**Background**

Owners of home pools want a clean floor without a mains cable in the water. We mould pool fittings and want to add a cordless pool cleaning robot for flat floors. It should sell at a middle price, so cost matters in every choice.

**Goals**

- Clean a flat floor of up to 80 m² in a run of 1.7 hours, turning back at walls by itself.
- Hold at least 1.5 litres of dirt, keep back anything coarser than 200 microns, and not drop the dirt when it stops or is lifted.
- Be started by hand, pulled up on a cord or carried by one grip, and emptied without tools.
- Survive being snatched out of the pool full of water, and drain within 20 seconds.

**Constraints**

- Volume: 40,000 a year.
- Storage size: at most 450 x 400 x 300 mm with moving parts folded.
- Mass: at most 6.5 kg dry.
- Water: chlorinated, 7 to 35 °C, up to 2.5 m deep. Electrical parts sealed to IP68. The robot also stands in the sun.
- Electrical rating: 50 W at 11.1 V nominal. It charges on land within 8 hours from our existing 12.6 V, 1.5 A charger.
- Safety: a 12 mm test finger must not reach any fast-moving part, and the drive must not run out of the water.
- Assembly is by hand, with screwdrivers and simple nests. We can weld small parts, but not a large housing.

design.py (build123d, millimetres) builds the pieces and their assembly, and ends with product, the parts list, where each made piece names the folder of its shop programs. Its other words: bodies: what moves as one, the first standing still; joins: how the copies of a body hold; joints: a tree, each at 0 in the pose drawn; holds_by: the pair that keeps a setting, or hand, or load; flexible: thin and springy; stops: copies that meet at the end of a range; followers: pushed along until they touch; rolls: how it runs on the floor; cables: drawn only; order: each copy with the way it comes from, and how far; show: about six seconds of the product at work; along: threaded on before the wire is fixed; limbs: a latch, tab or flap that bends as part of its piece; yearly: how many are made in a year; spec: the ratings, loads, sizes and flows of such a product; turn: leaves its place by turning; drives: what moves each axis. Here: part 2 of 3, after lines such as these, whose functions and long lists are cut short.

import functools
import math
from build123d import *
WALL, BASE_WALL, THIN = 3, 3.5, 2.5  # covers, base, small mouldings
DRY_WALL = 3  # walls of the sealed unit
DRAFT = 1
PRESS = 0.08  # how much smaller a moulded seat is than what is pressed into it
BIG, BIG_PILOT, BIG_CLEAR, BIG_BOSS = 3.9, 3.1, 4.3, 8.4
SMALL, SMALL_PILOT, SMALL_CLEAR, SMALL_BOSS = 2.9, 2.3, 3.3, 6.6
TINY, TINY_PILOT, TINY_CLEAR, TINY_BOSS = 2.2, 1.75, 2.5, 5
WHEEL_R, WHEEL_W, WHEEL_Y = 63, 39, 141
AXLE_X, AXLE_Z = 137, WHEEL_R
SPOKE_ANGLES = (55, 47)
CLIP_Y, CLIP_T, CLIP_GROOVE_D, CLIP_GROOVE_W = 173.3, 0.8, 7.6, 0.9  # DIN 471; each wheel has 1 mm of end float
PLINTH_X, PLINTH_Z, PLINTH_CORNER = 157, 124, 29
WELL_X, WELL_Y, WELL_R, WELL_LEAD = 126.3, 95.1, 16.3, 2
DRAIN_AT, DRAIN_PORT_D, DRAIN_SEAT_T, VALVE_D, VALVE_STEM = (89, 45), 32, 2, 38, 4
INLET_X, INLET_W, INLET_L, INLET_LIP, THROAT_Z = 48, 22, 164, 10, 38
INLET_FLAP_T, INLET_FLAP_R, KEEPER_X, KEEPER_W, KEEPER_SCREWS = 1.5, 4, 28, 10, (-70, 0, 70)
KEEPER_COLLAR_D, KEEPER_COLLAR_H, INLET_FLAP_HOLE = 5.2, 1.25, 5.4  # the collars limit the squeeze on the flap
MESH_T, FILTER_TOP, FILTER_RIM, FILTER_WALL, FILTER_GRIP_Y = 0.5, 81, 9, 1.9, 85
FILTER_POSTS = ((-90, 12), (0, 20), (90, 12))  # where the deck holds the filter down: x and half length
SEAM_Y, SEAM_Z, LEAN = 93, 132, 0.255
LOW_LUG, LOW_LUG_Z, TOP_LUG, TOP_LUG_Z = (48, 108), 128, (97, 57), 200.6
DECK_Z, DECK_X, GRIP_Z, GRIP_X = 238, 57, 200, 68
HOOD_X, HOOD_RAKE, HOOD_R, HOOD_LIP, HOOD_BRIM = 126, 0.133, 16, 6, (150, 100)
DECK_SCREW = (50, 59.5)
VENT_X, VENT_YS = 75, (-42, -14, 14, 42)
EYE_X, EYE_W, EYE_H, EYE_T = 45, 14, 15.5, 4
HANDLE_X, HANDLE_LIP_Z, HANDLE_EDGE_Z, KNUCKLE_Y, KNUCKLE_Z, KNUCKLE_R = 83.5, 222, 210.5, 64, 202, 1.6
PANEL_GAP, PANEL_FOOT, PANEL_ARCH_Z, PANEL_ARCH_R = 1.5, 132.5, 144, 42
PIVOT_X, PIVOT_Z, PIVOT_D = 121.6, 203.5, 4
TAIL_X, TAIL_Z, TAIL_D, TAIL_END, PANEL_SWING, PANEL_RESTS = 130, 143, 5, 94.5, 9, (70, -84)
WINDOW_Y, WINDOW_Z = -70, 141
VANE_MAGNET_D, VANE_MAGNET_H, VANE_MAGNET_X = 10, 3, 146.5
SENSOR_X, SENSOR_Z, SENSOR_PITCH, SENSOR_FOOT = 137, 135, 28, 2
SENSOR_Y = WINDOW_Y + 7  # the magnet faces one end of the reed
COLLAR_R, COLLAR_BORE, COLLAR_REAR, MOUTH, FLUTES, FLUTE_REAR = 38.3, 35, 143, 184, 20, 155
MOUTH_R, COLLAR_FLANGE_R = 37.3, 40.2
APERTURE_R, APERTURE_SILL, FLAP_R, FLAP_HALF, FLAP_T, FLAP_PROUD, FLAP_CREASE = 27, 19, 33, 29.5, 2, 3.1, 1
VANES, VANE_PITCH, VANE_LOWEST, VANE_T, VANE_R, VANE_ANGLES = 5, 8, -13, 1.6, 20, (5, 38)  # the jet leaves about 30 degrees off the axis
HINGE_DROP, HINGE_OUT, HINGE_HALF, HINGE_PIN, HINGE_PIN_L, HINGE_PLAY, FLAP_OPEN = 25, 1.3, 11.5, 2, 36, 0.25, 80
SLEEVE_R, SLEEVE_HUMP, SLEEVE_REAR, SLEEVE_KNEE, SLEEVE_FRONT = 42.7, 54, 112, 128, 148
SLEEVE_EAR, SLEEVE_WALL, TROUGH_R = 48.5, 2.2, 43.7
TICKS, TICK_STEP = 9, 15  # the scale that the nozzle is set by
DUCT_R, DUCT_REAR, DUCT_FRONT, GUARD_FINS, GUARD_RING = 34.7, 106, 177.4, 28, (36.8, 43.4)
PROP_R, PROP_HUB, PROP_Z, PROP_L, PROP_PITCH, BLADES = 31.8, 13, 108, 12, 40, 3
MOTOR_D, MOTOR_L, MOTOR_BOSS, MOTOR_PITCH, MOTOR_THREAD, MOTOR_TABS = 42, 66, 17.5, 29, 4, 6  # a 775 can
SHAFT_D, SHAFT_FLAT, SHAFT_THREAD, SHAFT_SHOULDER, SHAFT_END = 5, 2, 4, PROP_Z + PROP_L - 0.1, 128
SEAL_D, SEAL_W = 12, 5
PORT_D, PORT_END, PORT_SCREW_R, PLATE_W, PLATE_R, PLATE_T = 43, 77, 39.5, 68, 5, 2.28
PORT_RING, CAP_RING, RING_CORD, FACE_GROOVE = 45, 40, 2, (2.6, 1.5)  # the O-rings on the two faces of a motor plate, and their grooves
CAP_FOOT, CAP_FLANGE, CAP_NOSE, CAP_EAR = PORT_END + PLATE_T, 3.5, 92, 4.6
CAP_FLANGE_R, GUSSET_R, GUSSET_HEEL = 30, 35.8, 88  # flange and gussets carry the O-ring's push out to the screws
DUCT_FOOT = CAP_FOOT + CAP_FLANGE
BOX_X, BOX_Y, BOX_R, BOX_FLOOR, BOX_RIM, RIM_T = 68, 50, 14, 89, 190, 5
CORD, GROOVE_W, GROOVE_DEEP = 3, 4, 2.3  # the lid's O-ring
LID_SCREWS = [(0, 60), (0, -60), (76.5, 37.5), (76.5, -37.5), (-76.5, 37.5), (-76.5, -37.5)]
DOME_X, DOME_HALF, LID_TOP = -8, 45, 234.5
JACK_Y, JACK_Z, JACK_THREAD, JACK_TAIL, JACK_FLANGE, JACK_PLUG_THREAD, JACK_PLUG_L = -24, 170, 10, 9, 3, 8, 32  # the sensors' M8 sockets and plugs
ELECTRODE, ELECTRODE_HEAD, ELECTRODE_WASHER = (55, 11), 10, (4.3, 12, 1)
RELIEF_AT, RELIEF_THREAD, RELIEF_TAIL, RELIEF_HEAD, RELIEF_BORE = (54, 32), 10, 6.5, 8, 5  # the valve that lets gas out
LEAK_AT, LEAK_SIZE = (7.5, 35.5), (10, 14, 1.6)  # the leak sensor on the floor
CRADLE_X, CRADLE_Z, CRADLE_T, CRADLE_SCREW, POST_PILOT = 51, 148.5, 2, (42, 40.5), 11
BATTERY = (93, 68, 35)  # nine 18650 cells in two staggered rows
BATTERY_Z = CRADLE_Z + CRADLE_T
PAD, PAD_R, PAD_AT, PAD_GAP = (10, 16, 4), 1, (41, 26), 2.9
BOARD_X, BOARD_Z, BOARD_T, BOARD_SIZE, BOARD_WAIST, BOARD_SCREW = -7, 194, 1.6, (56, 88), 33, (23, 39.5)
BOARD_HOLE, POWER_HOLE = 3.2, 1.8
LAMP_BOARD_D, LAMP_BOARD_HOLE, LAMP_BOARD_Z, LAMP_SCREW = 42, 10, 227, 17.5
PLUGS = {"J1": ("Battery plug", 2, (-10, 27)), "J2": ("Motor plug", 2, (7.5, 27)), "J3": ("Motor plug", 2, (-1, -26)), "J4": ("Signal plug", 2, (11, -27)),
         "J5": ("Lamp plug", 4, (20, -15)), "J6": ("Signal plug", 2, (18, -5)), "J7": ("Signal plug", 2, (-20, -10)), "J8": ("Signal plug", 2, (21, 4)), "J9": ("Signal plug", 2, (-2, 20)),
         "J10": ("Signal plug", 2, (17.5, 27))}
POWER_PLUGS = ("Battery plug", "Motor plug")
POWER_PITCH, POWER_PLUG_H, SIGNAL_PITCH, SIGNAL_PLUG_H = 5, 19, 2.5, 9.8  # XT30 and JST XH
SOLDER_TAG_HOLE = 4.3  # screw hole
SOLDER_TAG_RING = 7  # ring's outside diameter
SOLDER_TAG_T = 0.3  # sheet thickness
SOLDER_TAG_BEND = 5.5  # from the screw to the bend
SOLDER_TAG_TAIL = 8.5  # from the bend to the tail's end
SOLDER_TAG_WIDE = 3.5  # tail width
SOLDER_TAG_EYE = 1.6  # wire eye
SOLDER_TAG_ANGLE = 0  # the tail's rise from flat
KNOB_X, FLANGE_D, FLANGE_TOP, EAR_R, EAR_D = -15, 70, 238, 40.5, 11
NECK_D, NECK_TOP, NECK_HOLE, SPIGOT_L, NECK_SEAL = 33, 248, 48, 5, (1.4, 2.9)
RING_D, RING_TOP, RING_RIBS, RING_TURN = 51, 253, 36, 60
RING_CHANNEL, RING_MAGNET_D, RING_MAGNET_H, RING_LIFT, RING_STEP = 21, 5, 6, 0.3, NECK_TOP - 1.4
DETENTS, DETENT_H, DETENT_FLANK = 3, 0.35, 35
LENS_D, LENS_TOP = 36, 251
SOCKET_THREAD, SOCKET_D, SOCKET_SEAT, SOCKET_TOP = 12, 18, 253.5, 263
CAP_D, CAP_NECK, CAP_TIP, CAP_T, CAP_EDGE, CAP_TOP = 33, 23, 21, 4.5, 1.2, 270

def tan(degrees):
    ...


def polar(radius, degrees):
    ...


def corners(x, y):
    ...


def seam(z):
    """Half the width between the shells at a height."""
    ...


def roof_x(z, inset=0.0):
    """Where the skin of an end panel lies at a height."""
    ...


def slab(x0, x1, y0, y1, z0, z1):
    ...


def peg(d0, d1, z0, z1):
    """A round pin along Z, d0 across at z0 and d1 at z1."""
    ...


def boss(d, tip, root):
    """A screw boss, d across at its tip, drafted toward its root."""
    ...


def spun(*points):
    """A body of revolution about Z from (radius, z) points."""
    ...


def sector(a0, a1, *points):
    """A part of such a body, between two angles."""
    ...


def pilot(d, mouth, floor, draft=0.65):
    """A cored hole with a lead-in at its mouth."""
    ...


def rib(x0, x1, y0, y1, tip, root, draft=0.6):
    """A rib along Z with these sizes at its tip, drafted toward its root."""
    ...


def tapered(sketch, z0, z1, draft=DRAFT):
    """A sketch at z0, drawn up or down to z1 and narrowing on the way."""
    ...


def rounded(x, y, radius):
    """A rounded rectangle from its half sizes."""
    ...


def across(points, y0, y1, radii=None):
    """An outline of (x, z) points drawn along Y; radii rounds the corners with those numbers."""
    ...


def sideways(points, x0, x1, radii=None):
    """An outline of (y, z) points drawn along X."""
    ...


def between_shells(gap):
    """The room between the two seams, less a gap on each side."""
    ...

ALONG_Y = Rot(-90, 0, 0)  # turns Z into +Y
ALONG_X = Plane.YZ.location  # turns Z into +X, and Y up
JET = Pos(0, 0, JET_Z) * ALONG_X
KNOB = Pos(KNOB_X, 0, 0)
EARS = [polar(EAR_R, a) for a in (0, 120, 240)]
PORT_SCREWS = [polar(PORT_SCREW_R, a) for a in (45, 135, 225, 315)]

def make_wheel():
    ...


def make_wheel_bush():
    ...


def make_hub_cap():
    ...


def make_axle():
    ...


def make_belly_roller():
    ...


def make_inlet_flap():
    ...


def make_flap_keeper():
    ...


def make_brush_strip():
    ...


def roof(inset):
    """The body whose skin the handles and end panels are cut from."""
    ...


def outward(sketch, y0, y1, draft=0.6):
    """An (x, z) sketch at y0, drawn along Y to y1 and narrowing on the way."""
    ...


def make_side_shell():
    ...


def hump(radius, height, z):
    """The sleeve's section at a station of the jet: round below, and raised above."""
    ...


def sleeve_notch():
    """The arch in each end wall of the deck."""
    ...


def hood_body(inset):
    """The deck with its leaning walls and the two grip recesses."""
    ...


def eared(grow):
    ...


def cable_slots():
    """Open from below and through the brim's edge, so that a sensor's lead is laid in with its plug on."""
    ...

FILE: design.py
def make_deck():
    ends = [Rot(0, 0, 0), Rot(0, 0, 180)]
    side = seam(PLINTH_Z) - 0.3
    with BuildPart() as deck:
        add(hood_body(0))
        add(tapered(rounded(*HOOD_BRIM, 24), PLINTH_Z, PLINTH_Z + THIN))
        for s in (-1, 1):  # cheeks that close the grip recesses
            cheek = across([(DECK_X - 2, GRIP_Z - 1), (HANDLE_X - 0.5, GRIP_Z - 1), (HANDLE_X - 1, DECK_Z - 6.5), (DECK_X - 2, DECK_Z - 1)], -70, 70)
            add([end * (cheek & rib(40, 90, s * 64.4 - 0.9, s * 64.4 + 0.9, DECK_Z, GRIP_Z - 1)) for end in ends])
        for y in PANEL_RESTS:  # the end panels hang against these
            rest = rib(HOOD_X - 10, roof_x(PANEL_FOOT - 1, WALL), y - 1.2, y + 1.2, PANEL_FOOT + 5, PLINTH_Z) & roof(WALL)
            add([rest, rest.mirror(Plane.YZ)])
        ear_z = LOW_LUG_Z + THIN
        with Locations([end * Pos(x, 0) for end in ends for x in (-LOW_LUG[0], LOW_LUG[0])]):  # ears for the shells
            add([rib(-1.1, 1.1, side - 8, LOW_LUG[1] - 2.5, ear_z + 13, ear_z), Pos(0, LOW_LUG[1]) * boss(BIG_BOSS, ear_z + 14, ear_z), rib(-1.1, 1.1, side - 8, HOOD_BRIM[1] - 0.1, ear_z, PLINTH_Z + 1)])
            add(Pos(0, LOW_LUG[1]) * pilot(BIG_PILOT, ear_z, ear_z + 14), mode=Mode.SUBTRACT)
        add(hood_body(WALL), mode=Mode.SUBTRACT)
        knee, slim = PLINTH_Z - HOOD_LIP + WELL_LEAD, (HOOD_LIP - WELL_LEAD) * tan(4)  # a lip with a lead-in enters the well
        add([tapered(rounded(HOOD_X, side, HOOD_R), PLINTH_Z, knee, 4), tapered(rounded(HOOD_X - slim, side - slim, HOOD_R - slim), knee, PLINTH_Z - HOOD_LIP, 30)])
        add(tapered(rounded(HOOD_X - WALL + 0.1, side - 1.03 * WALL + 0.1, HOOD_R - WALL + 0.1), PLINTH_Z - HOOD_LIP, PLINTH_Z, 0.6), mode=Mode.SUBTRACT)
        add([end * sleeve_notch() for end in ends] + cable_slots(), mode=Mode.SUBTRACT)
        within = hood_body(WALL / 2) + slab(-HOOD_X + HOOD_R, HOOD_X - HOOD_R, 0, side - 1, 100, PLINTH_Z)
        pressers = [rib(x - 0.8, x + 0.8, FILTER_GRIP_Y - 3.5, side - 2, PLINTH_Z - HOOD_LIP, 175) & within for x, half in FILTER_POSTS]  # they hold the filter down
        add([end * presser for end in ends for presser in pressers])
        add([rib(EYE_X - EYE_W / 2, GRIP_X, y - 0.8, y + 0.8, GRIP_Z, DECK_Z) & hood_body(WALL / 2) for y in (-4.6, 4.6)])  # they tie the roof at the cord eye to the recess's wall
        hung = BOX_RIM + DRY_WALL
        for x, y in corners(*DECK_SCREW):  # posts that the sealed unit hangs on
            add([(Pos(x, y) * boss(BIG_BOSS, hung, DECK_Z)) & hood_body(WALL / 2), (Pos(x, y + math.copysign(14, y)) * rib(-0.8, 0.8, -11, 11, hung + 4, DECK_Z)) & hood_body(WALL / 2)])
        with Locations(corners(*DECK_SCREW)):
            add([pilot(BIG_PILOT, hung, hung + 14), peg(3.6, 4.2, hung + 14, DECK_Z)], mode=Mode.SUBTRACT)
        with Locations([(s * SENSOR_X, SENSOR_Y + k * SENSOR_PITCH / 2) for s in (-1, 1) for k in (-1, 1)]):
            add(boss(SMALL_BOSS, SENSOR_Z, PLINTH_Z + 1))
            add(pilot(SMALL_PILOT, SENSOR_Z, PLINTH_Z + 2), mode=Mode.SUBTRACT)
        add(KNOB * tapered(eared(0.6), DECK_Z - 4, DECK_Z + 1, 0), mode=Mode.SUBTRACT)
        add(slab(EYE_X - EYE_W / 2 - 0.15, EYE_X + EYE_W / 2 + 0.15, -EYE_T / 2 - 0.15, EYE_T / 2 + 0.15, DECK_Z - WALL, DECK_Z), mode=Mode.SUBTRACT)
        with Locations([(s * VENT_X, y) for s in (-1, 1) for y in VENT_YS]):  # they let the air out as it sinks
            add(peg(2.4, 2.4, GRIP_Z - 4, GRIP_Z + 1), mode=Mode.SUBTRACT)
        with Locations(corners(*TOP_LUG)):  # seats for the shells' lugs
            add(peg(BIG_BOSS, BIG_BOSS, GRIP_Z - 1, TOP_LUG_Z))
            add(peg(BIG_CLEAR, BIG_CLEAR, GRIP_Z - 4, GRIP_Z + 1), mode=Mode.SUBTRACT)
    return deck.part


def handle_room():
    return roof(WALL) & across([(HANDLE_X + WALL - 0.6, 190), (HANDLE_X + WALL + 0.1, 240), (150, 240), (150, 190)], -101, 101)


def handle_notch():
    """Between the handle's two knuckles, for the top of the end panel."""
    return rib(110, 170, -KNUCKLE_Y - 0.3, KNUCKLE_Y + 0.3, HANDLE_EDGE_Z, 190)


def make_handle():
    seat = TOP_LUG_Z + THIN
    with BuildPart() as handle:
        add(roof(0))
        add(across([(HANDLE_X - 0.3, HANDLE_LIP_Z), (HANDLE_X, 240), (150, 240), (150, KNUCKLE_Z), (100, KNUCKLE_Z), (100, HANDLE_LIP_Z)], -100, 100), mode=Mode.INTERSECT)
        fillet(handle.edges().filter_by(Axis.Y).sort_by_distance((HANDLE_X, 0, 232))[0], 2)
        fillet(handle.edges().filter_by(Axis.Y).sort_by_distance((roof_x(KNUCKLE_Z), 0, KNUCKLE_Z))[0], KNUCKLE_R)
        add(handle_room(), mode=Mode.SUBTRACT)
        add(handle_notch(), mode=Mode.SUBTRACT)
        add(rib(HANDLE_X + 5.4, HANDLE_X + 7.2, -TOP_LUG[1] - 3, TOP_LUG[1] + 3, HANDLE_LIP_Z, 235) & roof(WALL / 2))  # with the lip, it gives the fingers 7 mm to bear on
        add([rib(HANDLE_X + 1, 130, y - 0.8, y + 0.8, HANDLE_LIP_Z + 1, 235) & roof(WALL / 2) for y in (-TOP_LUG[1], -28, 0, 28, TOP_LUG[1])])
        for y in (-TOP_LUG[1], TOP_LUG[1]):
            add((Pos(TOP_LUG[0], y) * boss(BIG_BOSS, seat, 235)) & roof(WALL / 2))
            add(Pos(TOP_LUG[0], y) * pilot(BIG_PILOT, seat, seat + 20), mode=Mode.SUBTRACT)
        add(between_shells(0.3), mode=Mode.INTERSECT)
    return handle.part


def panel_notches():
    """The panel's upper corners, which give way to the handle's knuckles."""
    half = KNUCKLE_Y - 0.7
    return [ALONG_X * rib(y, y + 20, KNUCKLE_Z - PANEL_GAP, HANDLE_LIP_Z, PIVOT_X, 190, DRAFT) for y in (half, -half - 20)]


def panel_outline():
    """An end panel's outline, with its arch, drawn along X."""
    top = HANDLE_EDGE_Z - PANEL_GAP
    with BuildPart() as prism:
        with BuildSketch(Plane.YZ.offset(110)) as front:
            side = [(seam(z) - PANEL_GAP, z) for z in (PANEL_FOOT, top)]
            Polygon(*side, *[(-y, z) for y, z in reversed(side)], align=None)
            with Locations((0, PANEL_ARCH_Z - 25)):
                SlotCenterToCenter(50, 2 * PANEL_ARCH_R, rotation=90, mode=Mode.SUBTRACT)
            fillet([v for v in front.vertices().group_by(Axis.Y)[0] if abs(v.X) < 50], 10)
        extrude(amount=60, taper=0.6)
    return prism.part


def end_panel(window_y):
    """A vane that hangs under a handle: the passing water swings it, and its magnet tells the controller that the robot moves."""
    shoulder, half, edge = KNUCKLE_Z - PANEL_GAP, KNUCKLE_Y - 0.7, seam(TAIL_Z) - PANEL_GAP - 0.2
    with BuildPart() as panel:
        add(roof(0) & slab(110, 170, -100, 100, 120, 220))
        add(roof(WALL), mode=Mode.SUBTRACT)
        for s in (-1, 1):  # tails
            add(ALONG_X * Pos(s * edge, TAIL_Z) * Rot(0, 0, s * math.degrees(math.atan(LEAN))) * rib(-2.7, 2.7, -3.6, 3.6, TAIL_X - 3, 160, DRAFT) & roof(1))
        add(panel_outline(), mode=Mode.INTERSECT)
        ears = [(PIVOT_X - 3, PIVOT_Z + 2.8), (PIVOT_X - 3, PIVOT_Z - 2.6), (roof_x(shoulder, 1), shoulder), (roof_x(PIVOT_Z + 3.5, 1), PIVOT_Z + 3.5)]
        add(across(ears, -half, half) - ALONG_X * rib(2.8 - half, half - 2.8, 190, 215, 140, 115, DRAFT))
        add(panel_notches(), mode=Mode.SUBTRACT)
        for s in (-1, 1):  # pivots and tail pins
            add(Pos(TAIL_X, 0, TAIL_Z) * ALONG_Y * peg(TAIL_D, TAIL_D, s * (edge - 1.5), s * TAIL_END))
            add(Pos(PIVOT_X, 0, PIVOT_Z) * ALONG_Y * spun((0, s * (half - 1)), (PIVOT_D / 2, s * (half - 1)), (PIVOT_D / 2, s * 70.5), (PIVOT_D / 2 - 0.5, s * 71), (0, s * 71)))
        pocket = Pos(0, window_y, WINDOW_Z) * ALONG_X
        add((pocket * boss(VANE_MAGNET_D + 3.2, VANE_MAGNET_X, 160)) & roof(1))
        add(pocket * pilot(VANE_MAGNET_D + 0.15, VANE_MAGNET_X, VANE_MAGNET_X + VANE_MAGNET_H, 0), mode=Mode.SUBTRACT)
        add(pocket * rib(-2.8, 2.8, -3.8, 3.8, VANE_MAGNET_X + 1, 160), mode=Mode.SUBTRACT)
    return panel.part


def make_front_panel():
    return end_panel(WINDOW_Y)


def make_rear_panel():
    with BuildPart() as panel:
        add(end_panel(WINDOW_Y))
        mirror(about=Plane.XZ, mode=Mode.REPLACE)
    return panel.part


def make_cord_eye():
    half = EYE_W / 2
    with BuildPart() as eye:
        with BuildSketch(mode=Mode.PRIVATE) as outline:
            Polygon((-half - 2, -2 * WALL), (half + 2, -2 * WALL), (half + 2, -WALL), (half, -WALL), (half, 1), (3.4, EYE_H), (-3.4, EYE_H), (-half, 1), (-half, -WALL), (-half - 2, -WALL), align=None)
            fillet(outline.vertices().group_by(Axis.Y)[-1], 3.6)
        add([tapered(outline.sketch, 0, EYE_T / 2), tapered(outline.sketch, 0, -EYE_T / 2)])
        add(Pos(0, EYE_H - 5.5) * peg(3.6, 3.6, -3, 3), mode=Mode.SUBTRACT)
    return eye.part


# Jet: built along Z at their stations, Y up


DUCT_REAR_R = DUCT_R + tan(0.7) * (DUCT_FRONT - DUCT_REAR)


def guard_bore():
    """The room inside the intake guard."""
    return peg(2 * GUARD_RING[0], 2 * DUCT_REAR_R, DUCT_FOOT, DUCT_REAR)


def make_duct():
    """A tube on a cage of fins: the water enters by slots of 6 mm, which keep fingers from the propeller."""
    r_rear, ring, top = DUCT_REAR_R, GUARD_RING[1], SLEEVE_REAR - 1
    fin = across([(DUCT_R - 1, DUCT_FOOT), (ring - 1, DUCT_FOOT), (r_rear + 2, top), (DUCT_R - 1, top)], -2, 2) & rib(0, 50, -0.7, 0.7, top, DUCT_FOOT)
    with BuildPart() as duct:
        add([peg(2 * ring, 2 * ring - 0.1, DUCT_FOOT, DUCT_FOOT + THIN), peg(2 * r_rear, 2 * DUCT_R, DUCT_REAR, DUCT_FRONT)])
        with PolarLocations(0, GUARD_FINS):
            add(fin)
        with PolarLocations(0, 2):  # lugs for the sleeve
            add([rib(DUCT_R - 1, SLEEVE_EAR - 2, -0.8, 0.8, SLEEVE_REAR, DUCT_FOOT), Pos(SLEEVE_EAR, 0) * boss(SMALL_BOSS, SLEEVE_REAR, DUCT_FOOT)])
            add([Pos(SLEEVE_EAR, 0) * hole for hole in (pilot(SMALL_PILOT, SLEEVE_REAR, SLEEVE_REAR - 9), peg(4, 3.6, DUCT_FOOT, SLEEVE_REAR - 11))], mode=Mode.SUBTRACT)
        add([guard_bore(), peg(2 * (r_rear - THIN), 2 * (DUCT_R - THIN), DUCT_REAR, DUCT_FRONT)], mode=Mode.SUBTRACT)
        with Locations(PORT_SCREWS):
            add(peg(SMALL_CLEAR, SMALL_CLEAR, DUCT_FOOT, DUCT_FOOT + THIN), mode=Mode.SUBTRACT)
    return duct.part


def sleeve_body(inset):
    stations = [(SLEEVE_REAR - inset, 0.6, SLEEVE_HUMP + 0.4), (SLEEVE_KNEE - inset / 3, 0.35, SLEEVE_HUMP), (SLEEVE_FRONT - inset, 0, SLEEVE_R + 0.6 * inset)]
    return Solid.make_loft([hump(SLEEVE_R + grow - inset, height - inset, z) for z, grow, height in stations], True)


def make_duct_sleeve():
    with BuildPart() as sleeve:
        add(sleeve_body(0))
        add(spun((SLEEVE_R - 2.2, SLEEVE_FRONT + 0.1), (SLEEVE_R + 2, SLEEVE_FRONT - 2.8), (SLEEVE_R + 2, SLEEVE_FRONT + 0.1)), mode=Mode.SUBTRACT)
        ticks = [Rot(0, 0, (k - TICKS // 2) * TICK_STEP) * slab(-0.5, 0.5, COLLAR_R, SLEEVE_HUMP, SLEEVE_FRONT - (7 if k % 2 else 10), SLEEVE_FRONT - 2) for k in range(TICKS)]
        add([tick - sleeve_body(0.35) for tick in ticks], mode=Mode.SUBTRACT)
        with PolarLocations(SLEEVE_EAR, 2):
            add([peg(8.4, 8.4, SLEEVE_REAR, SLEEVE_REAR + THIN), slab(-7, 0, -4.2, 4.2, SLEEVE_REAR, SLEEVE_REAR + THIN)])
            add(peg(SMALL_CLEAR, SMALL_CLEAR, SLEEVE_REAR, SLEEVE_REAR + THIN), mode=Mode.SUBTRACT)
        add(sleeve_body(SLEEVE_WALL), mode=Mode.SUBTRACT)
        add(peg(2 * COLLAR_R + 1.6, 2 * COLLAR_R + 1.6, SLEEVE_KNEE, SLEEVE_FRONT), mode=Mode.SUBTRACT)
    return sleeve.part


def flap_outline(grow, foot):
    with BuildSketch() as outline:
        Circle(FLAP_R + grow)
        with Locations((0, -foot)):
            Rectangle(2 * (FLAP_HALF + grow), 70, align=(Align.CENTER, Align.MIN), mode=Mode.INTERSECT)
    return outline.sketch


HINGE = Pos(0, -HINGE_DROP, MOUTH + HINGE_OUT) * Rot(0, 90, 0)  # Z along the flap's pin
FLAP_SEAT = MOUTH - FLAP_T


def vane_line(y):
    """Three (y, z) points on the arc of a vane, from its leading edge to its trailing edge at y."""
    lead, trail = VANE_ANGLES
    (cos, sin), arc = polar(VANE_R, trail), [polar(VANE_R, a) for a in (lead, (lead + trail) / 2, trail)]
    return [(y + cos - c, FLAP_SEAT - sin + s) for c, s in arc]


def throat():
    """The aperture in the collar's mouth, and the room behind it that the vanes take."""
    with BuildSketch() as outline:
        Circle(APERTURE_R)
        with Locations((0, -APERTURE_SILL)):
            Rectangle(70, 70, align=(Align.CENTER, Align.MIN), mode=Mode.INTERSECT)
    return tapered(outline.sketch, FLAP_SEAT - THIN, FLAP_SEAT, 0).fuse(tapered(outline.sketch, FLAP_SEAT - THIN, vane_line(0)[0][1], 3))


def vanes():
    """They throw the jet upward, which presses the wheels down; turning the collar swings it aside, and the robot runs on a curve."""
    with BuildPart() as cascade:
        with BuildSketch(Plane.YZ):
            with BuildLine(mode=Mode.PRIVATE) as section:
                lower, upper = vane_line(0), vane_line(VANE_T)
                ThreePointArc(*lower)
                ThreePointArc(*upper)
                Line(lower[0], upper[0])
                Line(lower[2], upper[2])
            with Locations([(VANE_LOWEST + k * VANE_PITCH, 0) for k in range(VANES)]):
                add(Face(section.wire()))
        extrude(amount=APERTURE_R, both=True)
        add(throat(), mode=Mode.INTERSECT)
    return cascade.part


def make_nozzle_collar():
    shoulder, back, y, z = SLEEVE_FRONT - SLEEVE_WALL, FLAP_SEAT - THIN, -HINGE_DROP, MOUTH + HINGE_OUT
    with BuildPart() as collar:
        with BuildSketch(Plane.XZ) as section:
            Polygon((COLLAR_BORE + 0.9, COLLAR_REAR), (COLLAR_FLANGE_R, COLLAR_REAR), (COLLAR_FLANGE_R, shoulder), (COLLAR_R + 0.1, shoulder), (COLLAR_R, FLUTE_REAR), (MOUTH_R, MOUTH), (0, MOUTH),
                    (0, back), (COLLAR_BORE, back), (COLLAR_BORE + 0.4, COLLAR_REAR + 1), align=None)
            fillet(section.vertices().sort_by_distance((MOUTH_R, MOUTH))[0], 0.8)
        revolve()
        with PolarLocations(0, FLUTES, 180 / FLUTES):  # they fade out before the mouth
            add(rib(MOUTH_R + 0.25, COLLAR_R + 1, -2.6, 2.6, FLUTE_REAR + 0.5, MOUTH), mode=Mode.SUBTRACT)
        with BuildSketch(mode=Mode.PRIVATE) as pointer:
            Polygon((-0.4, SLEEVE_FRONT + 0.5), (0.4, SLEEVE_FRONT + 0.5), (2.4, FLUTE_REAR - 0.5), (-2.4, FLUTE_REAR - 0.5), align=None)
        add(outward(pointer.sketch, COLLAR_R - 0.3, COLLAR_R + 0.2, 5))
        add([tapered(flap_outline(0.8, HINGE_DROP + 5), FLAP_SEAT, MOUTH, 0), throat()], mode=Mode.SUBTRACT)
        add(vanes())
        block = sideways([(y - 6.5, FLAP_SEAT), (y - 2.4, z + 2.2), (y + 2.6, z + 2.2), (y + 3.1, FLAP_SEAT)], -HINGE_HALF - 1, HINGE_HALF + 1, {1: 2.2, 2: 2.2})
        add(block & rib(0.1 - HINGE_HALF, HINGE_HALF - 0.1, -40, 0, z + 2.3, FLAP_SEAT, 1))
        add(rib(2.5 - HINGE_HALF, HINGE_HALF - 2.5, y - 1.5, y + 1, MOUTH - 0.8, back), mode=Mode.SUBTRACT)
        add(HINGE * peg(HINGE_PIN - PRESS, HINGE_PIN - PRESS, -12, 12), mode=Mode.SUBTRACT)
    return collar.part


def flap_heel():
    """What is cut off below the flap's ears: each rolls about the pin, and its flat meets the seat when the flap is fully open."""
    y, reach = -HINGE_DROP, FLAP_T + HINGE_OUT
    corner = (y - reach * tan(FLAP_OPEN / 2), FLAP_SEAT)
    toe = (corner[0] - polar(9, FLAP_OPEN)[0], FLAP_SEAT + polar(9, FLAP_OPEN)[1])
    return sideways([(y + 1, FLAP_SEAT), corner, toe, (-50, toe[1]), (-50, FLAP_SEAT - 1), (y + 1, FLAP_SEAT - 1)], -40, 40, {1: reach})


def make_outlet_flap():
    """Hinged at its lower edge and lighter than water, it rises shut when the jet stops."""
    edge, notch, half = MOUTH + FLAP_PROUD, 3.7 - HINGE_DROP, HINGE_HALF + 0.3
    creased = across([(-FLAP_HALF, FLAP_SEAT - 1), (FLAP_HALF, FLAP_SEAT - 1), (FLAP_HALF, edge), (0, edge + FLAP_CREASE), (-FLAP_HALF, edge)], -40, 40)
    with BuildPart() as flap:
        add(tapered(flap_outline(0, FLAP_R - 1), FLAP_SEAT, edge + 2, 3) & creased)
        add(across([(-0.7, edge + FLAP_CREASE), (0, edge + FLAP_CREASE - 0.6), (0.7, edge + FLAP_CREASE)], -40, 40), mode=Mode.SUBTRACT)
        with BuildSketch(Plane.XY.offset(edge)):  # a half-round pad over the hinge
            with Locations((0, notch - 1)):
                Ellipse(half - 0.4, 18)
                Rectangle(30, 20, align=(Align.CENTER, Align.MAX), mode=Mode.SUBTRACT)
        extrude(amount=FLAP_CREASE + 0.5)
        add(tapered(flap_outline(-FLAP_T, -notch - FLAP_T), FLAP_SEAT, edge + 2, 3) & creased.translate((0, 0, -FLAP_T)), mode=Mode.SUBTRACT)
        add([rib(-half, half, -40, notch, FLAP_SEAT, edge + 3), flap_heel(), HINGE * peg(HINGE_PIN + HINGE_PLAY, HINGE_PIN + HINGE_PLAY, -FLAP_R, FLAP_R)], mode=Mode.SUBTRACT)
    return flap.part


def blade_sections():
    """Radius, half chord and slope of a left-handed blade of even pitch: turning positively, it throws the water outward."""
    return [(r, chord, -PROP_PITCH / (2 * math.pi * r)) for r, chord in ((5, 3.2), (9, 6), (15, 10), (22, 14), (PROP_R + 1, 15.5))]


def blade(below, above):
    """What lies between two heights over the blade's middle surface."""
    middle = PROP_Z + PROP_L / 2
    return Solid.make_loft([Wire.make_polygon([(r, s * c, middle + s * c * slope + h) for s, h in ((-1, below), (1, below), (1, above), (-1, above))]) for r, c, slope in blade_sections()])


def make_propeller():
    with BuildPart() as propeller:
        with PolarLocations(0, BLADES):
            add(blade(-1, 1))
        add(peg(2 * PROP_R, 2 * PROP_R, PROP_Z, PROP_Z + PROP_L), mode=Mode.INTERSECT)
        add([peg(PROP_HUB, PROP_HUB - 0.2, PROP_Z + PROP_L / 2, z) for z in (PROP_Z, PROP_Z + PROP_L)])
        add(peg(SHAFT_D + 0.05, SHAFT_D + 0.05, PROP_Z, PROP_Z + PROP_L) & slab(-5, SHAFT_FLAT + 0.03, -5, 5, 0, 200), mode=Mode.SUBTRACT)
    return propeller.part


def face_groove(bore, face, way):
    """The groove for an O-ring of this bore, sunk into a face."""
    r, (wide, deep) = bore / 2, FACE_GROOVE
    return spun((r, face), (r + wide, face), (r + wide, face + way * deep), (r, face + way * deep))


def make_motor_cap():
    """It covers the motor's screws and carries the shaft seal; a tube over the motor's boss centres it."""
    r, seal, floor, guide, foot = CAP_RING / 2, SEAL_D / 2 - 0.1, CAP_NOSE - SEAL_W - 0.5, MOTOR_BOSS / 2 + 0.1, CAP_FOOT + 0.4
    gusset = across([(seal + 2, floor - 1), (r + 1, floor - 1), (r + 1, DUCT_FOOT - 1), (GUSSET_R, DUCT_FOOT - 1), (GUSSET_R - 0.1, GUSSET_HEEL),
                     (r + 2, CAP_NOSE - 0.5), (seal + 2, CAP_NOSE - 0.5)], -2, 2)
    with BuildPart() as cap:
        with BuildSketch(Plane.XZ) as section:
            Polygon((r - 1.1, CAP_FOOT), (CAP_FLANGE_R, CAP_FOOT), (CAP_FLANGE_R - 0.1, DUCT_FOOT), (r + 1.6, DUCT_FOOT), (r + 1.5, floor), (seal + 2.7, floor), (seal + 2.5, CAP_NOSE),
                    (seal + 0.5, CAP_NOSE), (seal + 0.06, CAP_NOSE - 0.5), (seal, floor), (3, floor), (3, floor - THIN),
                    (guide - 0.1, floor - THIN), (guide, foot + 0.5), (guide + 0.3, foot), (guide + 1.4, foot), (guide + 1.5, floor - THIN), (r - 1.2, floor - THIN), align=None)
            fillet(section.vertices().sort_by_distance((r + 1.5, floor))[0], 2.5)
        revolve()
        with BuildSketch(mode=Mode.PRIVATE) as ear:
            with Locations((PORT_SCREW_R - 7, 0)):
                SlotCenterToCenter(14, 2 * CAP_EAR)
        with PolarLocations(0, 4, 45):
            add([tapered(ear.sketch, CAP_FOOT, DUCT_FOOT), gusset & rib(0, 40, -0.9, 0.9, CAP_NOSE, CAP_FOOT)])
        add(face_groove(CAP_RING, CAP_FOOT, 1), mode=Mode.SUBTRACT)
        with Locations(PORT_SCREWS):
            add(peg(SMALL_CLEAR, SMALL_CLEAR, CAP_FOOT, DUCT_FOOT), mode=Mode.SUBTRACT)
    return cap.part


PLATE_HOLES = [(0, 0, MOTOR_BOSS + 0.1), *[(s * MOTOR_PITCH / 2, 0, MOTOR_THREAD + 0.3) for s in (-1, 1)], *[(x, y, SMALL_CLEAR) for x, y in PORT_SCREWS]]


def make_motor_plate():
    """It carries the motor and closes its port. Its rim stands in the flow, and gives the motor's heat to the water."""
    with BuildPart() as plate:
        with BuildSketch():
            RectangleRounded(PLATE_W, PLATE_W, PLATE_R)
            for x, y, d in PLATE_HOLES:
                with Locations((x, y)):
                    Circle(d / 2, mode=Mode.SUBTRACT)
        extrude(amount=PLATE_T)
    return plate.part


def make_motor_can():
    rear = PORT_END - MOTOR_L
    with BuildPart() as can:
        add(peg(MOTOR_D, MOTOR_D, rear, PORT_END))
        fillet(can.edges().filter_by(GeomType.CIRCLE), 1)
        add([peg(MOTOR_BOSS, MOTOR_BOSS, PORT_END, PORT_END + 4.5), peg(MOTOR_BOSS, MOTOR_BOSS, rear - 4, rear)])
        add([slab(-2.4, 2.4, y - 0.25, y + 0.25, rear - MOTOR_TABS, rear) for y in (-MOTOR_PITCH / 2, MOTOR_PITCH / 2)])
        add([peg(SHAFT_D + 0.04, SHAFT_D + 0.04, rear - 1, PORT_END + 5), peg(29, 29, rear + 8, PORT_END - 7)], mode=Mode.SUBTRACT)
        with GridLocations(MOTOR_PITCH, 0, 2, 1):
            add(peg(MOTOR_THREAD, MOTOR_THREAD, PORT_END - 5, PORT_END), mode=Mode.SUBTRACT)
    return can.part


def make_motor_rotor():
    rear, nut = PORT_END - MOTOR_L, SHAFT_SHOULDER
    with BuildPart() as rotor:
        add(spun((0, rear), (SHAFT_D / 2, rear), (SHAFT_D / 2, rear + 8.1), (14, rear + 8.1), (14, PORT_END - 7.1), (SHAFT_D / 2, PORT_END - 7.1), (SHAFT_D / 2, nut), (SHAFT_THREAD / 2, nut),
                 (SHAFT_THREAD / 2, SHAFT_END - 0.4), (SHAFT_THREAD / 2 - 0.4, SHAFT_END), (0, SHAFT_END)))
        add(slab(SHAFT_FLAT, 5, -5, 5, PROP_Z, nut), mode=Mode.SUBTRACT)
    return rotor.part


def make_shaft_seal():
    r, bore = SEAL_D / 2, SHAFT_D / 2
    with BuildPart() as seal:
        add(spun((bore + 0.4, 0), (r - 0.4, 0), (r, 0.5), (r, SEAL_W), (r - 1.1, SEAL_W), (r - 1.1, 1.4), (bore + 1.4, 1.4), (bore + 1.4, 4.2), (bore + 0.5, 4.2), (bore, 3.4)))
    return seal.part


# Sealed unit

JACK_SEAT, JACK_PAD = BOX_X - DRY_WALL - tan(DRAFT) * (BOX_RIM - JACK_Z + 7.5), BOX_X + 0.3
JACKS = [Pos(0, JACK_Y, JACK_Z) * Rot(0, 90 * side, 0) for side in (1, -1)]


def box_shape(inset):
    with BuildPart() as body:
        add(tapered(rounded(BOX_X - inset, BOX_Y - inset, BOX_R - inset), BOX_RIM, BOX_FLOOR + inset))
        fillet(body.faces().sort_by(Axis.Z)[0].edges(), 5 - inset)
    return body.part


def rim_outline():
    """The flange between the housing and its lid, with an ear at each screw."""
    wide = GROOVE_W + THIN
    with BuildSketch() as outline:
        RectangleRounded(2 * (BOX_X + wide), 2 * (BOX_Y + wide), BOX_R + wide)
        with Locations(LID_SCREWS + corners(*DECK_SCREW)):
            Circle(5)
    return outline.sketch


def make_motor_housing():
    ends = [Rot(0, 0, 0), Rot(0, 0, 180)]
    with BuildPart() as housing:
        add(box_shape(0))
        add(tapered(rim_outline(), BOX_RIM, BOX_RIM - RIM_T))
        with Locations(LID_SCREWS):
            add(boss(BIG_BOSS, BOX_RIM - 14, BOX_RIM - 1))
        with Locations([end * JET for end in ends]):
            add(boss(PORT_RING + 8.4, PORT_END, BOX_X - 3))
            add([Pos(x, y) * boss(SMALL_BOSS + 0.6, PORT_END, BOX_X - 3) for x, y in PORT_SCREWS])
            add([Rot(0, 0, a) * rib(PORT_D / 2 + 3, PORT_SCREW_R - 2, -1, 1, PORT_END - 0.5, BOX_X - 3) for a in (45, 135, 225, 315)])
        add([jack * boss(15, JACK_PAD, BOX_X - 2) for jack in JACKS])
        add(box_shape(DRY_WALL), mode=Mode.SUBTRACT)
        with Locations(JACKS):  # flat seats for the sockets' nuts
            add(slab(-7.5, 7.5, -7.5, 7.5, JACK_SEAT, JACK_SEAT + 1))
            add(peg(JACK_THREAD + 0.2, JACK_THREAD + 0.2, BOX_X - 8, BOX_X + 1), mode=Mode.SUBTRACT)
        with Locations([end * JET for end in ends]):
            add([peg(PORT_D - 0.4, PORT_D, BOX_X - 8, PORT_END), face_groove(PORT_RING, PORT_END, -1)], mode=Mode.SUBTRACT)
            add([Pos(x, y) * pilot(SMALL_PILOT, PORT_END, PORT_END - 9.5) for x, y in PORT_SCREWS], mode=Mode.SUBTRACT)
        with BuildSketch(Plane.XY.offset(BOX_RIM)):
            add(rounded(BOX_X + GROOVE_W, BOX_Y + GROOVE_W, BOX_R + GROOVE_W))
            add(rounded(BOX_X, BOX_Y, BOX_R), mode=Mode.SUBTRACT)
        extrude(amount=-GROOVE_DEEP, mode=Mode.SUBTRACT)
        with Locations(LID_SCREWS):
            add(pilot(BIG_PILOT, BOX_RIM, BOX_RIM - 12), mode=Mode.SUBTRACT)
        with Locations(corners(*DECK_SCREW)):
            add(peg(BIG_CLEAR, BIG_CLEAR, BOX_RIM - RIM_T, BOX_RIM), mode=Mode.SUBTRACT)
        for x, y in corners(*CRADLE_SCREW):  # posts for the cradle, tied to the wall and cored from outside
            add([Pos(x, y) * boss(SMALL_BOSS + 1, CRADLE_Z, BOX_FLOOR + 1), Pos(x, y + math.copysign(4.7, y)) * rib(-1.5, 1.5, -2, 2, CRADLE_Z, BOX_FLOOR + 4)])
        with Locations(corners(*CRADLE_SCREW)):
            add([pilot(SMALL_PILOT, CRADLE_Z, CRADLE_Z - 10), peg(4.8, 3.8, BOX_FLOOR - 1, CRADLE_Z - 13)], mode=Mode.SUBTRACT)
    return housing.part


def dome(inset):
    with BuildPart() as body:
        add(Pos(DOME_X, 0) * tapered(rounded(DOME_HALF - inset, BOX_Y - inset, BOX_R - inset), BOX_RIM, LID_TOP - inset))
        fillet(body.faces().sort_by(Axis.Z)[-1].edges(), 4 - inset)
    return body.part

def make_housing_lid():
    top, hole, (wide, deep), eye, low = BOX_RIM + DRY_WALL, NECK_HOLE / 2, NECK_SEAL, DECK_Z - 2 * WALL - 0.1, GRIP_Z - WALL - 0.6
    spine = across([(-BOX_X - 4, top - 1), (BOX_X + 4, top - 1), (BOX_X + 4, low), (GRIP_X - 6, low), (EYE_X + 3, eye), (DOME_X - DOME_HALF + 2, eye), (6 - GRIP_X, low), (-BOX_X - 4, low)], -2, 2)
    with BuildPart() as lid:
        add([tapered(rim_outline(), BOX_RIM, top), dome(0)])
        add(spine & rib(-BOX_X - 3, BOX_X + 3, -0.8, 0.8, eye, top - 1))  # stiffens both shoulders, parts the electrodes and backs the cord eye
        add(dome(DRY_WALL), mode=Mode.SUBTRACT)
        inset = DRY_WALL + 0.3  # a skirt at each end locates the lid, and keeps it flat on the O-ring
        skirt = tapered(rounded(BOX_X - inset, BOX_Y - inset, BOX_R - inset), BOX_RIM, BOX_RIM - 9, 1.5)
        skirt -= tapered(rounded(BOX_X - inset - 2.3, BOX_Y - inset - 2.3, BOX_R - inset - 2.3), BOX_RIM - 9, BOX_RIM)
        add([skirt & rib(x0, x1, -60, 60, BOX_RIM - 9, BOX_RIM, DRAFT) for x0, x1 in ((-80, DOME_X - DOME_HALF + 2), (DOME_X + DOME_HALF - 2, 80))])
        toe = BATTERY_Z + BATTERY[2] + PAD_GAP
        for y in [s * (PAD_AT[1] + k) for s in (-1, 1) for k in (-6, 0, 6)]:  # ribs that hold the battery down
            add([rib(DOME_X - DOME_HALF + 2, 5 - PAD_AT[0], y - 0.7, y + 0.7, toe, LID_TOP - 2), rib(PAD_AT[0] - 5, PAD_AT[0] + 5, y - 0.8, y + 0.8, toe, BOX_RIM + 1)])
        with Locations(KNOB):
            add(boss(2 * (hole + wide + THIN), LID_TOP - SPIGOT_L, LID_TOP - DRY_WALL))
            add([Pos(x, y) * boss(SMALL_BOSS + 0.6, LID_TOP - 11, LID_TOP - 1) for x, y in EARS])
            add([Pos(x, y) * pilot(SMALL_PILOT, LID_TOP, LID_TOP - 8.5) for x, y in EARS], mode=Mode.SUBTRACT)
            add([pilot(2 * (hole + wide), LID_TOP, LID_TOP - deep, 0), pilot(NECK_HOLE, LID_TOP - deep, LID_TOP - SPIGOT_L - 1, 0)], mode=Mode.SUBTRACT)  # the O-ring seals radially
        with Locations(LID_SCREWS + corners(*DECK_SCREW)):
            add(peg(BIG_CLEAR, BIG_CLEAR, BOX_RIM, top), mode=Mode.SUBTRACT)
        with Locations((ELECTRODE[0], -ELECTRODE[1]), ELECTRODE):
            add([peg(4.1, 4.1, BOX_RIM, top), peg(7.5, 7.5, top - 1.2, top)], mode=Mode.SUBTRACT)
        add(Pos(*RELIEF_AT) * peg(RELIEF_THREAD + 0.2, RELIEF_THREAD + 0.2, BOX_RIM, top), mode=Mode.SUBTRACT)
    return lid.part


def make_lid_seal():
    with BuildPart() as seal:
        path = rounded(BOX_X + GROOVE_W / 2, BOX_Y + GROOVE_W / 2, BOX_R + GROOVE_W / 2).wires()[0]
        with BuildSketch(Plane(path @ 0, z_dir=path % 0)):
            Circle(CORD / 2)
        sweep(path=path)
    return seal.part


def board_posts():
    return [(BOARD_X + x, y) for x, y in corners(*BOARD_SCREW)]


def make_battery_cradle():
    x, y = BATTERY[0] / 2 + 0.3, BATTERY[1] / 2 + 0.3
    with BuildPart() as cradle:
        add(tapered(rounded(CRADLE_X, BOX_Y - 4.5, 7), CRADLE_Z, BATTERY_Z))
        add(tapered(rounded(x + 2, y + 2, 4), BATTERY_Z, BATTERY_Z + 12))
        add(tapered(rounded(x + 0.2, y + 0.2, 2), BATTERY_Z + 12, BATTERY_Z), mode=Mode.SUBTRACT)
        with Locations(board_posts()):
            add(boss(SMALL_BOSS + 0.4, BOARD_Z, BATTERY_Z))
        add([Pos(px, math.copysign(y + 1.8, py)) * rib(-1.5, 1.5, -1, 1, BATTERY_Z + 12, BATTERY_Z) for px, py in board_posts()])
        with Locations(board_posts()):
            add([pilot(SMALL_PILOT, BOARD_Z, BOARD_Z - POST_PILOT), peg(4.4, 3.6, CRADLE_Z, BOARD_Z - POST_PILOT)], mode=Mode.SUBTRACT)
        with Locations(corners(*CRADLE_SCREW)):
            add(peg(SMALL_CLEAR, SMALL_CLEAR, CRADLE_Z, BATTERY_Z), mode=Mode.SUBTRACT)
        with Locations((-2, BOX_Y - 3), (-2, 3 - BOX_Y)):  # ways for the motor leads
            add(tapered(rounded(11, 10, 3), CRADLE_Z, BATTERY_Z, 0), mode=Mode.SUBTRACT)
    return cradle.part


def make_battery():
    with BuildPart() as pack:
        Box(*BATTERY, align=(Align.CENTER, Align.CENTER, Align.MIN))
        fillet(pack.edges().filter_by(Axis.Y).group_by(Axis.Z)[0], 9)
        chamfer(pack.edges().filter_by(Axis.Y).group_by(Axis.Z)[-1], 2)
        add(slab(-60, 60, -40, 40, 0, 40) - tapered(rounded(BATTERY[0] / 2, BATTERY[1] / 2, 2), 0, 40, 0), mode=Mode.SUBTRACT)
    return pack.part


def make_battery_pad():
    with BuildPart() as pad:
        add(tapered(rounded(PAD[0] / 2, PAD[1] / 2, PAD_R), 0, PAD[2], 0))
    return pad.part


def board_outline():
    x, y, ear = BOARD_SIZE[0] / 2, BOARD_SIZE[1] / 2, BOARD_SCREW[0] - 5
    half = [(x, -y), (x, y), (ear, y), (ear, BOARD_WAIST), (-ear, BOARD_WAIST), (-ear, y)]
    with BuildSketch() as outline:
        Polygon(*half, *[(-u, -v) for u, v in half], align=None)
        fillet(outline.vertices(), 3)
    return outline.sketch


def make_controller_board():
    with BuildPart() as board:
        extrude(board_outline(), BOARD_T, dir=(0, 0, 1))
        with Locations(corners(*BOARD_SCREW)):
            add(peg(BOARD_HOLE, BOARD_HOLE, 0, BOARD_T), mode=Mode.SUBTRACT)
        for name, poles, at in PLUGS.values():
            if name in POWER_PLUGS:
                with Locations(at):
                    with GridLocations(POWER_PITCH, 0, poles, 1):
                        add(peg(POWER_HOLE, POWER_HOLE, 0, BOARD_T), mode=Mode.SUBTRACT)
    return board.part


def make_lamp_board():
    with BuildPart() as board:
        with BuildSketch():
            Circle(LAMP_BOARD_D / 2)
            Circle(LAMP_BOARD_HOLE / 2, mode=Mode.SUBTRACT)
            with GridLocations(0, 2 * LAMP_SCREW, 1, 2):
                Circle(TINY_CLEAR / 2, mode=Mode.SUBTRACT)
        extrude(amount=BOARD_T)
    return board.part


def make_plug(poles, power):  # a board header and its keyed plug as one piece
    pitch, high, deep = (POWER_PITCH, POWER_PLUG_H, 5.2) if power else (SIGNAL_PITCH, SIGNAL_PLUG_H, 5.75)
    with BuildPart() as plug:
        Box(pitch * poles + (0 if power else 2.4), deep, high * 0.7, align=(Align.CENTER, Align.CENTER, Align.MIN))
        Box(pitch * poles, deep * 0.7, high, align=(Align.CENTER, Align.CENTER, Align.MIN))
        add(slab(-pitch / 2, pitch / 2, 0, deep / 2, 0, high - 1))  # the key
    return plug.part


def make_vane_sensor():
    with BuildPart() as sensor:
        add([tapered(rounded(4, SENSOR_PITCH / 2 + 4, 3), 0, SENSOR_FOOT, 0), tapered(rounded(4, SENSOR_PITCH / 2 - 4, 1), 0, 6, 0)])
        with GridLocations(0, SENSOR_PITCH, 1, 2):
            add(peg(SMALL_CLEAR, SMALL_CLEAR, 0, SENSOR_FOOT), mode=Mode.SUBTRACT)
    return sensor.part


def hexagon(flats, z0, z1):
    with BuildSketch() as outline:
        RegularPolygon(flats / 2, 6, major_radius=False)
    return tapered(outline.sketch, z0, z1, 0)


def make_sensor_socket():
    with BuildPart() as socket:
        add([peg(JACK_THREAD, JACK_THREAD, -JACK_TAIL, 0), hexagon(12, 0, JACK_FLANGE)])
        add(peg(JACK_PLUG_THREAD, JACK_PLUG_THREAD, -2, JACK_FLANGE), mode=Mode.SUBTRACT)
    return socket.part


def make_sensor_plug():
    r, nut = JACK_PLUG_THREAD / 2, JACK_FLANGE + 0.5
    with BuildPart() as plug:
        add(spun((0, -2), (r - 0.5, -2), (r, -1.5), (r, nut), (5, nut), (5, 12), (4.5, 12), (4.5, 24), (2.2, JACK_PLUG_L), (0, JACK_PLUG_L)))
    return plug.part


def make_nut(thread, flats, high):
    with BuildPart() as nut:
        add(hexagon(flats, 0, high))
        add(peg(thread, thread, 0, high), mode=Mode.SUBTRACT)
    return nut.part


def make_relief_valve():
    """Gas in the box lifts it against a spring; the water outside presses it shut."""
    with BuildPart() as valve:
        add([peg(RELIEF_THREAD, RELIEF_THREAD, -RELIEF_TAIL, 0), hexagon(14, 0, RELIEF_HEAD)])
        add(peg(RELIEF_BORE, RELIEF_BORE, -RELIEF_TAIL, RELIEF_HEAD - 3), mode=Mode.SUBTRACT)
    return valve.part


def make_leak_sensor():
    with BuildPart() as sensor:
        Box(*LEAK_SIZE, align=(Align.CENTER, Align.CENTER, Align.MIN))
    return sensor.part


def make_solder_tag_tag():
    with BuildPart() as tag:
        Cylinder(SOLDER_TAG_RING / 2, SOLDER_TAG_T, align=(Align.CENTER, Align.CENTER, Align.MIN))
        with Locations((SOLDER_TAG_BEND / 2, 0, SOLDER_TAG_T / 2)):
            Box(SOLDER_TAG_BEND, SOLDER_TAG_WIDE, SOLDER_TAG_T)
        with Locations(Location((SOLDER_TAG_BEND, 0, SOLDER_TAG_T / 2), (90, 0, 0))):
            Cylinder(SOLDER_TAG_T / 2, SOLDER_TAG_WIDE)  # rounds the bend
        with Locations(Location((SOLDER_TAG_BEND, 0, SOLDER_TAG_T / 2), (0, -SOLDER_TAG_ANGLE, 0))):
            with Locations(((SOLDER_TAG_TAIL - SOLDER_TAG_WIDE / 2) / 2, 0, 0)):
                Box(SOLDER_TAG_TAIL - SOLDER_TAG_WIDE / 2, SOLDER_TAG_WIDE, SOLDER_TAG_T)
            with Locations((SOLDER_TAG_TAIL - SOLDER_TAG_WIDE / 2, 0, 0)):
                Cylinder(SOLDER_TAG_WIDE / 2, SOLDER_TAG_T)
                Cylinder(SOLDER_TAG_EYE / 2, 3 * SOLDER_TAG_T, mode=Mode.SUBTRACT)
        Cylinder(SOLDER_TAG_HOLE / 2, 3 * SOLDER_TAG_T, mode=Mode.SUBTRACT)
    return tag.part


# Neck, control ring and charging socket: built about the ring's axis at their heights

STOP_HALF = math.degrees(math.asin(2 / RING_CHANNEL))  # half the stop lug, as an angle


def detent(play):
    """A ridge on the flange, or the notch for it in the ring's foot. The sponge ring presses the two together."""
    top, high = 0.3 + play, DETENT_H + play
    foot = top + high / tan(DETENT_FLANK)
    return sideways([(-foot, FLANGE_TOP), (foot, FLANGE_TOP), (top, FLANGE_TOP + high), (-top, FLANGE_TOP + high)], NECK_D / 2 - 0.5, NECK_D / 2 + 2.8)


def make_eared_flange():
    r, spigot, end = NECK_D / 2, NECK_HOLE / 2 - 0.15, LID_TOP - SPIGOT_L
    with BuildPart() as flange:
        add(tapered(eared(0), LID_TOP, FLANGE_TOP))
        add(peg(NECK_D + 0.1, NECK_D - 0.1, FLANGE_TOP, NECK_TOP))
        add(spun((spigot - 1.9, LID_TOP), (spigot - 1.8, end), (spigot - 0.5, end), (spigot - 0.04, end + 1.2), (spigot, LID_TOP)))  # spigot for the O-ring
        lug = [(RING_CHANNEL - 1.3, FLANGE_TOP), (RING_CHANNEL + 1.3, FLANGE_TOP), (RING_CHANNEL + 1.3, FLANGE_TOP + 2.8), (RING_CHANNEL - 1.3, FLANGE_TOP + 2.8)]
        add(sector(-STOP_HALF, STOP_HALF, *lug))  # the ring's stop
        with PolarLocations(0, DETENTS, RING_TURN / 2):
            add(detent(0))
        with GridLocations(0, 2 * LAMP_SCREW, 1, 2):
            add(boss(TINY_BOSS, LAMP_BOARD_Z + BOARD_T, LID_TOP))
            add(pilot(TINY_PILOT, LAMP_BOARD_Z + BOARD_T, LID_TOP + 0.5), mode=Mode.SUBTRACT)
        add(peg(2 * (r - THIN) + 0.3, 2 * (r - THIN), LID_TOP, NECK_TOP), mode=Mode.SUBTRACT)
        with Locations(EARS):
            add([peg(SMALL_CLEAR, SMALL_CLEAR, LID_TOP, FLANGE_TOP), peg(6.4, 6.4, FLANGE_TOP - 1.5, FLANGE_TOP)], mode=Mode.SUBTRACT)
    return flange.part


def make_control_ring():
    r, bore, step = RING_D / 2, NECK_D / 2 + 0.25, RING_STEP
    with BuildPart() as ring:
        with BuildSketch(Plane.XZ) as section:
            Polygon((bore + 0.4, FLANGE_TOP), (bore + 2.2, FLANGE_TOP), (bore + 2.3, step - 2), (bore + 3.6, step - 2), (bore + 3.7, RING_TOP - 2.2), (r - 2.7, RING_TOP - 2.2), (r - 2.4, FLANGE_TOP + RING_LIFT),
                    (r, FLANGE_TOP + RING_LIFT), (r - 0.4, RING_TOP), (LENS_D / 2 + 0.4, RING_TOP), (LENS_D / 2 + 0.3, step), (bore, step), (bore + 0.1, FLANGE_TOP + 0.4), align=None)
            fillet(section.vertices().sort_by_distance((r, RING_TOP))[0], 2)
        revolve()
        with PolarLocations(r + 0.7, RING_RIBS, 180 / RING_RIBS):
            add(Pos(0, 0, FLANGE_TOP) * Rot(0, -2, 0) * peg(2.6, 2.6, -1, 16), mode=Mode.SUBTRACT)
        recess, seat = peg(LENS_D + 2, LENS_D + 2, step - 1, RING_TOP), Pos(*polar(RING_CHANNEL, 180 - RING_TURN))
        for angle, y in ((STOP_HALF, 0), (-RING_TURN - STOP_HALF, -1.5)):  # ribs that meet the stop at off and on
            add(Rot(0, 0, angle) * rib(bore + 1, r - 1.8, y, y + 1.5, FLANGE_TOP + RING_LIFT, RING_TOP - 1) - recess)
        add(seat * boss(RING_MAGNET_D + 2.4, FLANGE_TOP + RING_LIFT, RING_TOP - 2) - recess)  # the magnet's seat
        with Locations(seat):
            add([pilot(RING_MAGNET_D + 0.15, FLANGE_TOP, FLANGE_TOP + 0.6 + RING_MAGNET_H, 0), peg(3.2, 3, FLANGE_TOP + 1, RING_TOP - 3)], mode=Mode.SUBTRACT)
        with PolarLocations(0, 360 // RING_TURN, RING_TURN / 2):  # it clicks in at off and on
            add(detent(0.05), mode=Mode.SUBTRACT)
    return ring.part


def make_lamp_window():
    r, spigot = LENS_D / 2, NECK_D / 2 - THIN - 0.05
    with BuildPart() as window:
        add(spun((SOCKET_THREAD / 2 + 0.1, NECK_TOP), (spigot - 1.9, NECK_TOP), (spigot - 1.8, NECK_TOP - 3), (spigot - 0.3, NECK_TOP - 3), (spigot, NECK_TOP), (r, NECK_TOP),
                 (r - 0.1, LENS_TOP - 0.5), (r - 0.6, LENS_TOP), (SOCKET_THREAD / 2 + 0.1, LENS_TOP)))
        with PolarLocations(14.7, 4, 45):  # ribs that part the four lamp fields
            add(rib(-2.4, 2.4, -0.7, 0.7, LENS_TOP + 0.8, LENS_TOP - 0.2, 5))
    return window.part


SOCKET_PINS = (-2.5, 2.5)


def make_charging_socket():
    with BuildPart() as socket:
        add(spun((0, NECK_TOP - 8), (SOCKET_THREAD / 2, NECK_TOP - 8), (SOCKET_THREAD / 2, LENS_TOP), (6.5, LENS_TOP), (6.5, LENS_TOP + 1.2), (8.5, LENS_TOP + 1.2), (8.5, LENS_TOP), (11, LENS_TOP),
                 (11, SOCKET_SEAT), (SOCKET_D / 2, SOCKET_SEAT), (SOCKET_D / 2, SOCKET_TOP - 1), (SOCKET_D / 2 - 0.8, SOCKET_TOP), (6.5, SOCKET_TOP), (6.5, SOCKET_SEAT + 1), (0, SOCKET_SEAT + 1)))
        with Locations([(x, 0) for x in SOCKET_PINS]):
            add(peg(2, 2, NECK_TOP - 11, SOCKET_TOP - 2))
    return socket.part


def make_socket_cap():
    with BuildPart() as cap:
        with BuildSketch(mode=Mode.PRIVATE) as top:
            with BuildLine():
                a, b = polar(CAP_D / 2, 52), polar(4, 52)
                ThreePointArc(a, (-CAP_D / 2, 0), (a[0], -a[1]))
                Line((a[0], -a[1]), (CAP_TIP + b[0] - 0.7, -b[1]))
                ThreePointArc((CAP_TIP + b[0] - 0.7, -b[1]), (CAP_TIP + 3.3, 0), (CAP_TIP + b[0] - 0.7, b[1]))
                Line((CAP_TIP + b[0] - 0.7, b[1]), a)
            make_face()
        add(tapered(top.sketch, CAP_TOP - CAP_T, CAP_TOP, 0))
        fillet(cap.faces().sort_by(Axis.Z)[-1].edges(), CAP_EDGE)
        add(spun((0, CAP_TOP), (CAP_NECK / 2, CAP_TOP), (CAP_NECK / 2 - 3, CAP_TOP - 0.5), (0, CAP_TOP - 0.5)), mode=Mode.SUBTRACT)  # a shallow dish
        add(peg(CAP_NECK - 0.4, CAP_NECK, SOCKET_SEAT, CAP_TOP - CAP_T))
        add(pilot(SOCKET_D - 0.4, SOCKET_SEAT, CAP_TOP - CAP_T), mode=Mode.SUBTRACT)  # it stretches over the socket
        add(Pos(CAP_TIP - 1.5, 0) * peg(2.4, 2.4, CAP_TOP - CAP_T, CAP_TOP), mode=Mode.SUBTRACT)
    return cap.part


# Standard parts


def make_screw(d, length, tapping=True):
    head, high = (round(1.9 * d, 1), 0.83 * d) if tapping else (2 * d, 3.1)
    tip = [(0.1 * d, -length), (d / 2, 0.8 * d - length)] if tapping else [(0.38 * d, -length), (d / 2, 0.12 * d - length)]
    with BuildPart() as screw:
        add(spun((0, -length), *tip, (d / 2, 0), (head / 2, 0), (head / 2, 0.55 * high), (0.33 * head, high), (0, high)))
        with PolarLocations(0, 2, 0, 180):
            add(slab(-0.45 * d, 0.45 * d, -0.11 * d, 0.11 * d, 0.45 * high, high), mode=Mode.SUBTRACT)
    return screw.part


def make_water_electrode():
    with BuildPart() as screw:
        add([make_screw(4, 12, False), peg(ELECTRODE_HEAD, ELECTRODE_HEAD, 0, 1.1)])
    return screw.part


def make_circlip():
    inner, lug, hole = CLIP_GROOVE_D / 2, 3.2, 2.1
    with BuildPart() as ring:
        with BuildSketch():
            with Locations((0, 0.3)):
                Circle(inner + 1.2)
            with Locations((0, -0.6 * inner)):
                Rectangle(6.6, inner + lug, align=(Align.CENTER, Align.MAX))
            Circle(inner + lug, mode=Mode.INTERSECT)
            Circle(inner, mode=Mode.SUBTRACT)
            Rectangle(1.8, 2 * inner + lug, align=(Align.CENTER, Align.MAX), mode=Mode.SUBTRACT)
            with Locations((-hole, -5.4), (hole, -5.4)):  # for the pliers
                Circle(0.6, mode=Mode.SUBTRACT)
        extrude(amount=CLIP_T)
    return ring.part


def make_lock_nut():
    with BuildPart() as nut:
        add([hexagon(7, 0, 3.2), peg(6.6, 5.6, 3.2, 5)])
        add(peg(4, 4, 0, 5), mode=Mode.SUBTRACT)
    return nut.part


def make_washer(bore, outside, thick):
    with BuildPart() as washer:
        add(spun((bore / 2, 0), (outside / 2, 0), (outside / 2, thick), (bore / 2, thick)))
    return washer.part


def make_pin(d, length, edge):
    with BuildPart() as pin:
        Cylinder(d / 2, length, align=(Align.CENTER, Align.CENTER, Align.MIN))
        chamfer(pin.edges().filter_by(GeomType.CIRCLE), edge)
    return pin.part


def make_o_ring(bore, cord):
    with BuildPart() as ring:
        Torus((bore + cord) / 2, cord / 2)
    return ring.part


# Places

ENDS = [Rot(0, 0, 0), Rot(0, 0, 180)]  # front (+x) and rear
JETS = [end * JET for end in ENDS]
DOWN = Rot(180, 0, 0)  # a screw that goes in from below
WHEEL_AT = [(x, side) for x in (-AXLE_X, AXLE_X) for side in (-1, 1)]
HUBS = [Pos(x, side * WHEEL_Y, AXLE_Z) * Rot(0, -SPOKE_ANGLES[x > 0], 0) * Rot(-90 * side, 0, 0) for x, side in WHEEL_AT]
FLAP_Z, KEEPER_Z = THROAT_Z + INLET_FLAP_T, THROAT_Z + KEEPER_COLLAR_H
BOARD = Pos(BOARD_X, 0, BOARD_Z)
SENSORS = [Pos(side * SENSOR_X, SENSOR_Y, SENSOR_Z) for side in (1, -1)]
DRAINS = [Pos(x, y) for x, y in corners(*DRAIN_AT)]
ELECTRODES = [Pos(ELECTRODE[0], side * ELECTRODE[1], BOX_RIM) for side in (-1, 1)]
LID_Z, TAG_Z = BOX_RIM + DRY_WALL, -ELECTRODE_WASHER[2] - SOLDER_TAG_T


def plugs(piece):
    return [BOARD * Pos(*at, BOARD_T) for name, poles, at in PLUGS.values() if name == piece]


if __name__ == "__main__":
    wheel, bush, hub_cap, axle, roller = make_wheel(), make_wheel_bush(), make_hub_cap(), make_axle(), make_belly_roller()
    inlet_flap, keeper, brush = make_inlet_flap(), make_flap_keeper(), make_brush_strip()
    shell, handle, sensor = make_side_shell(), make_handle(), make_vane_sensor()
    duct, sleeve, collar, flap, propeller = make_duct(), make_duct_sleeve(), make_nozzle_collar(), make_outlet_flap(), make_propeller()
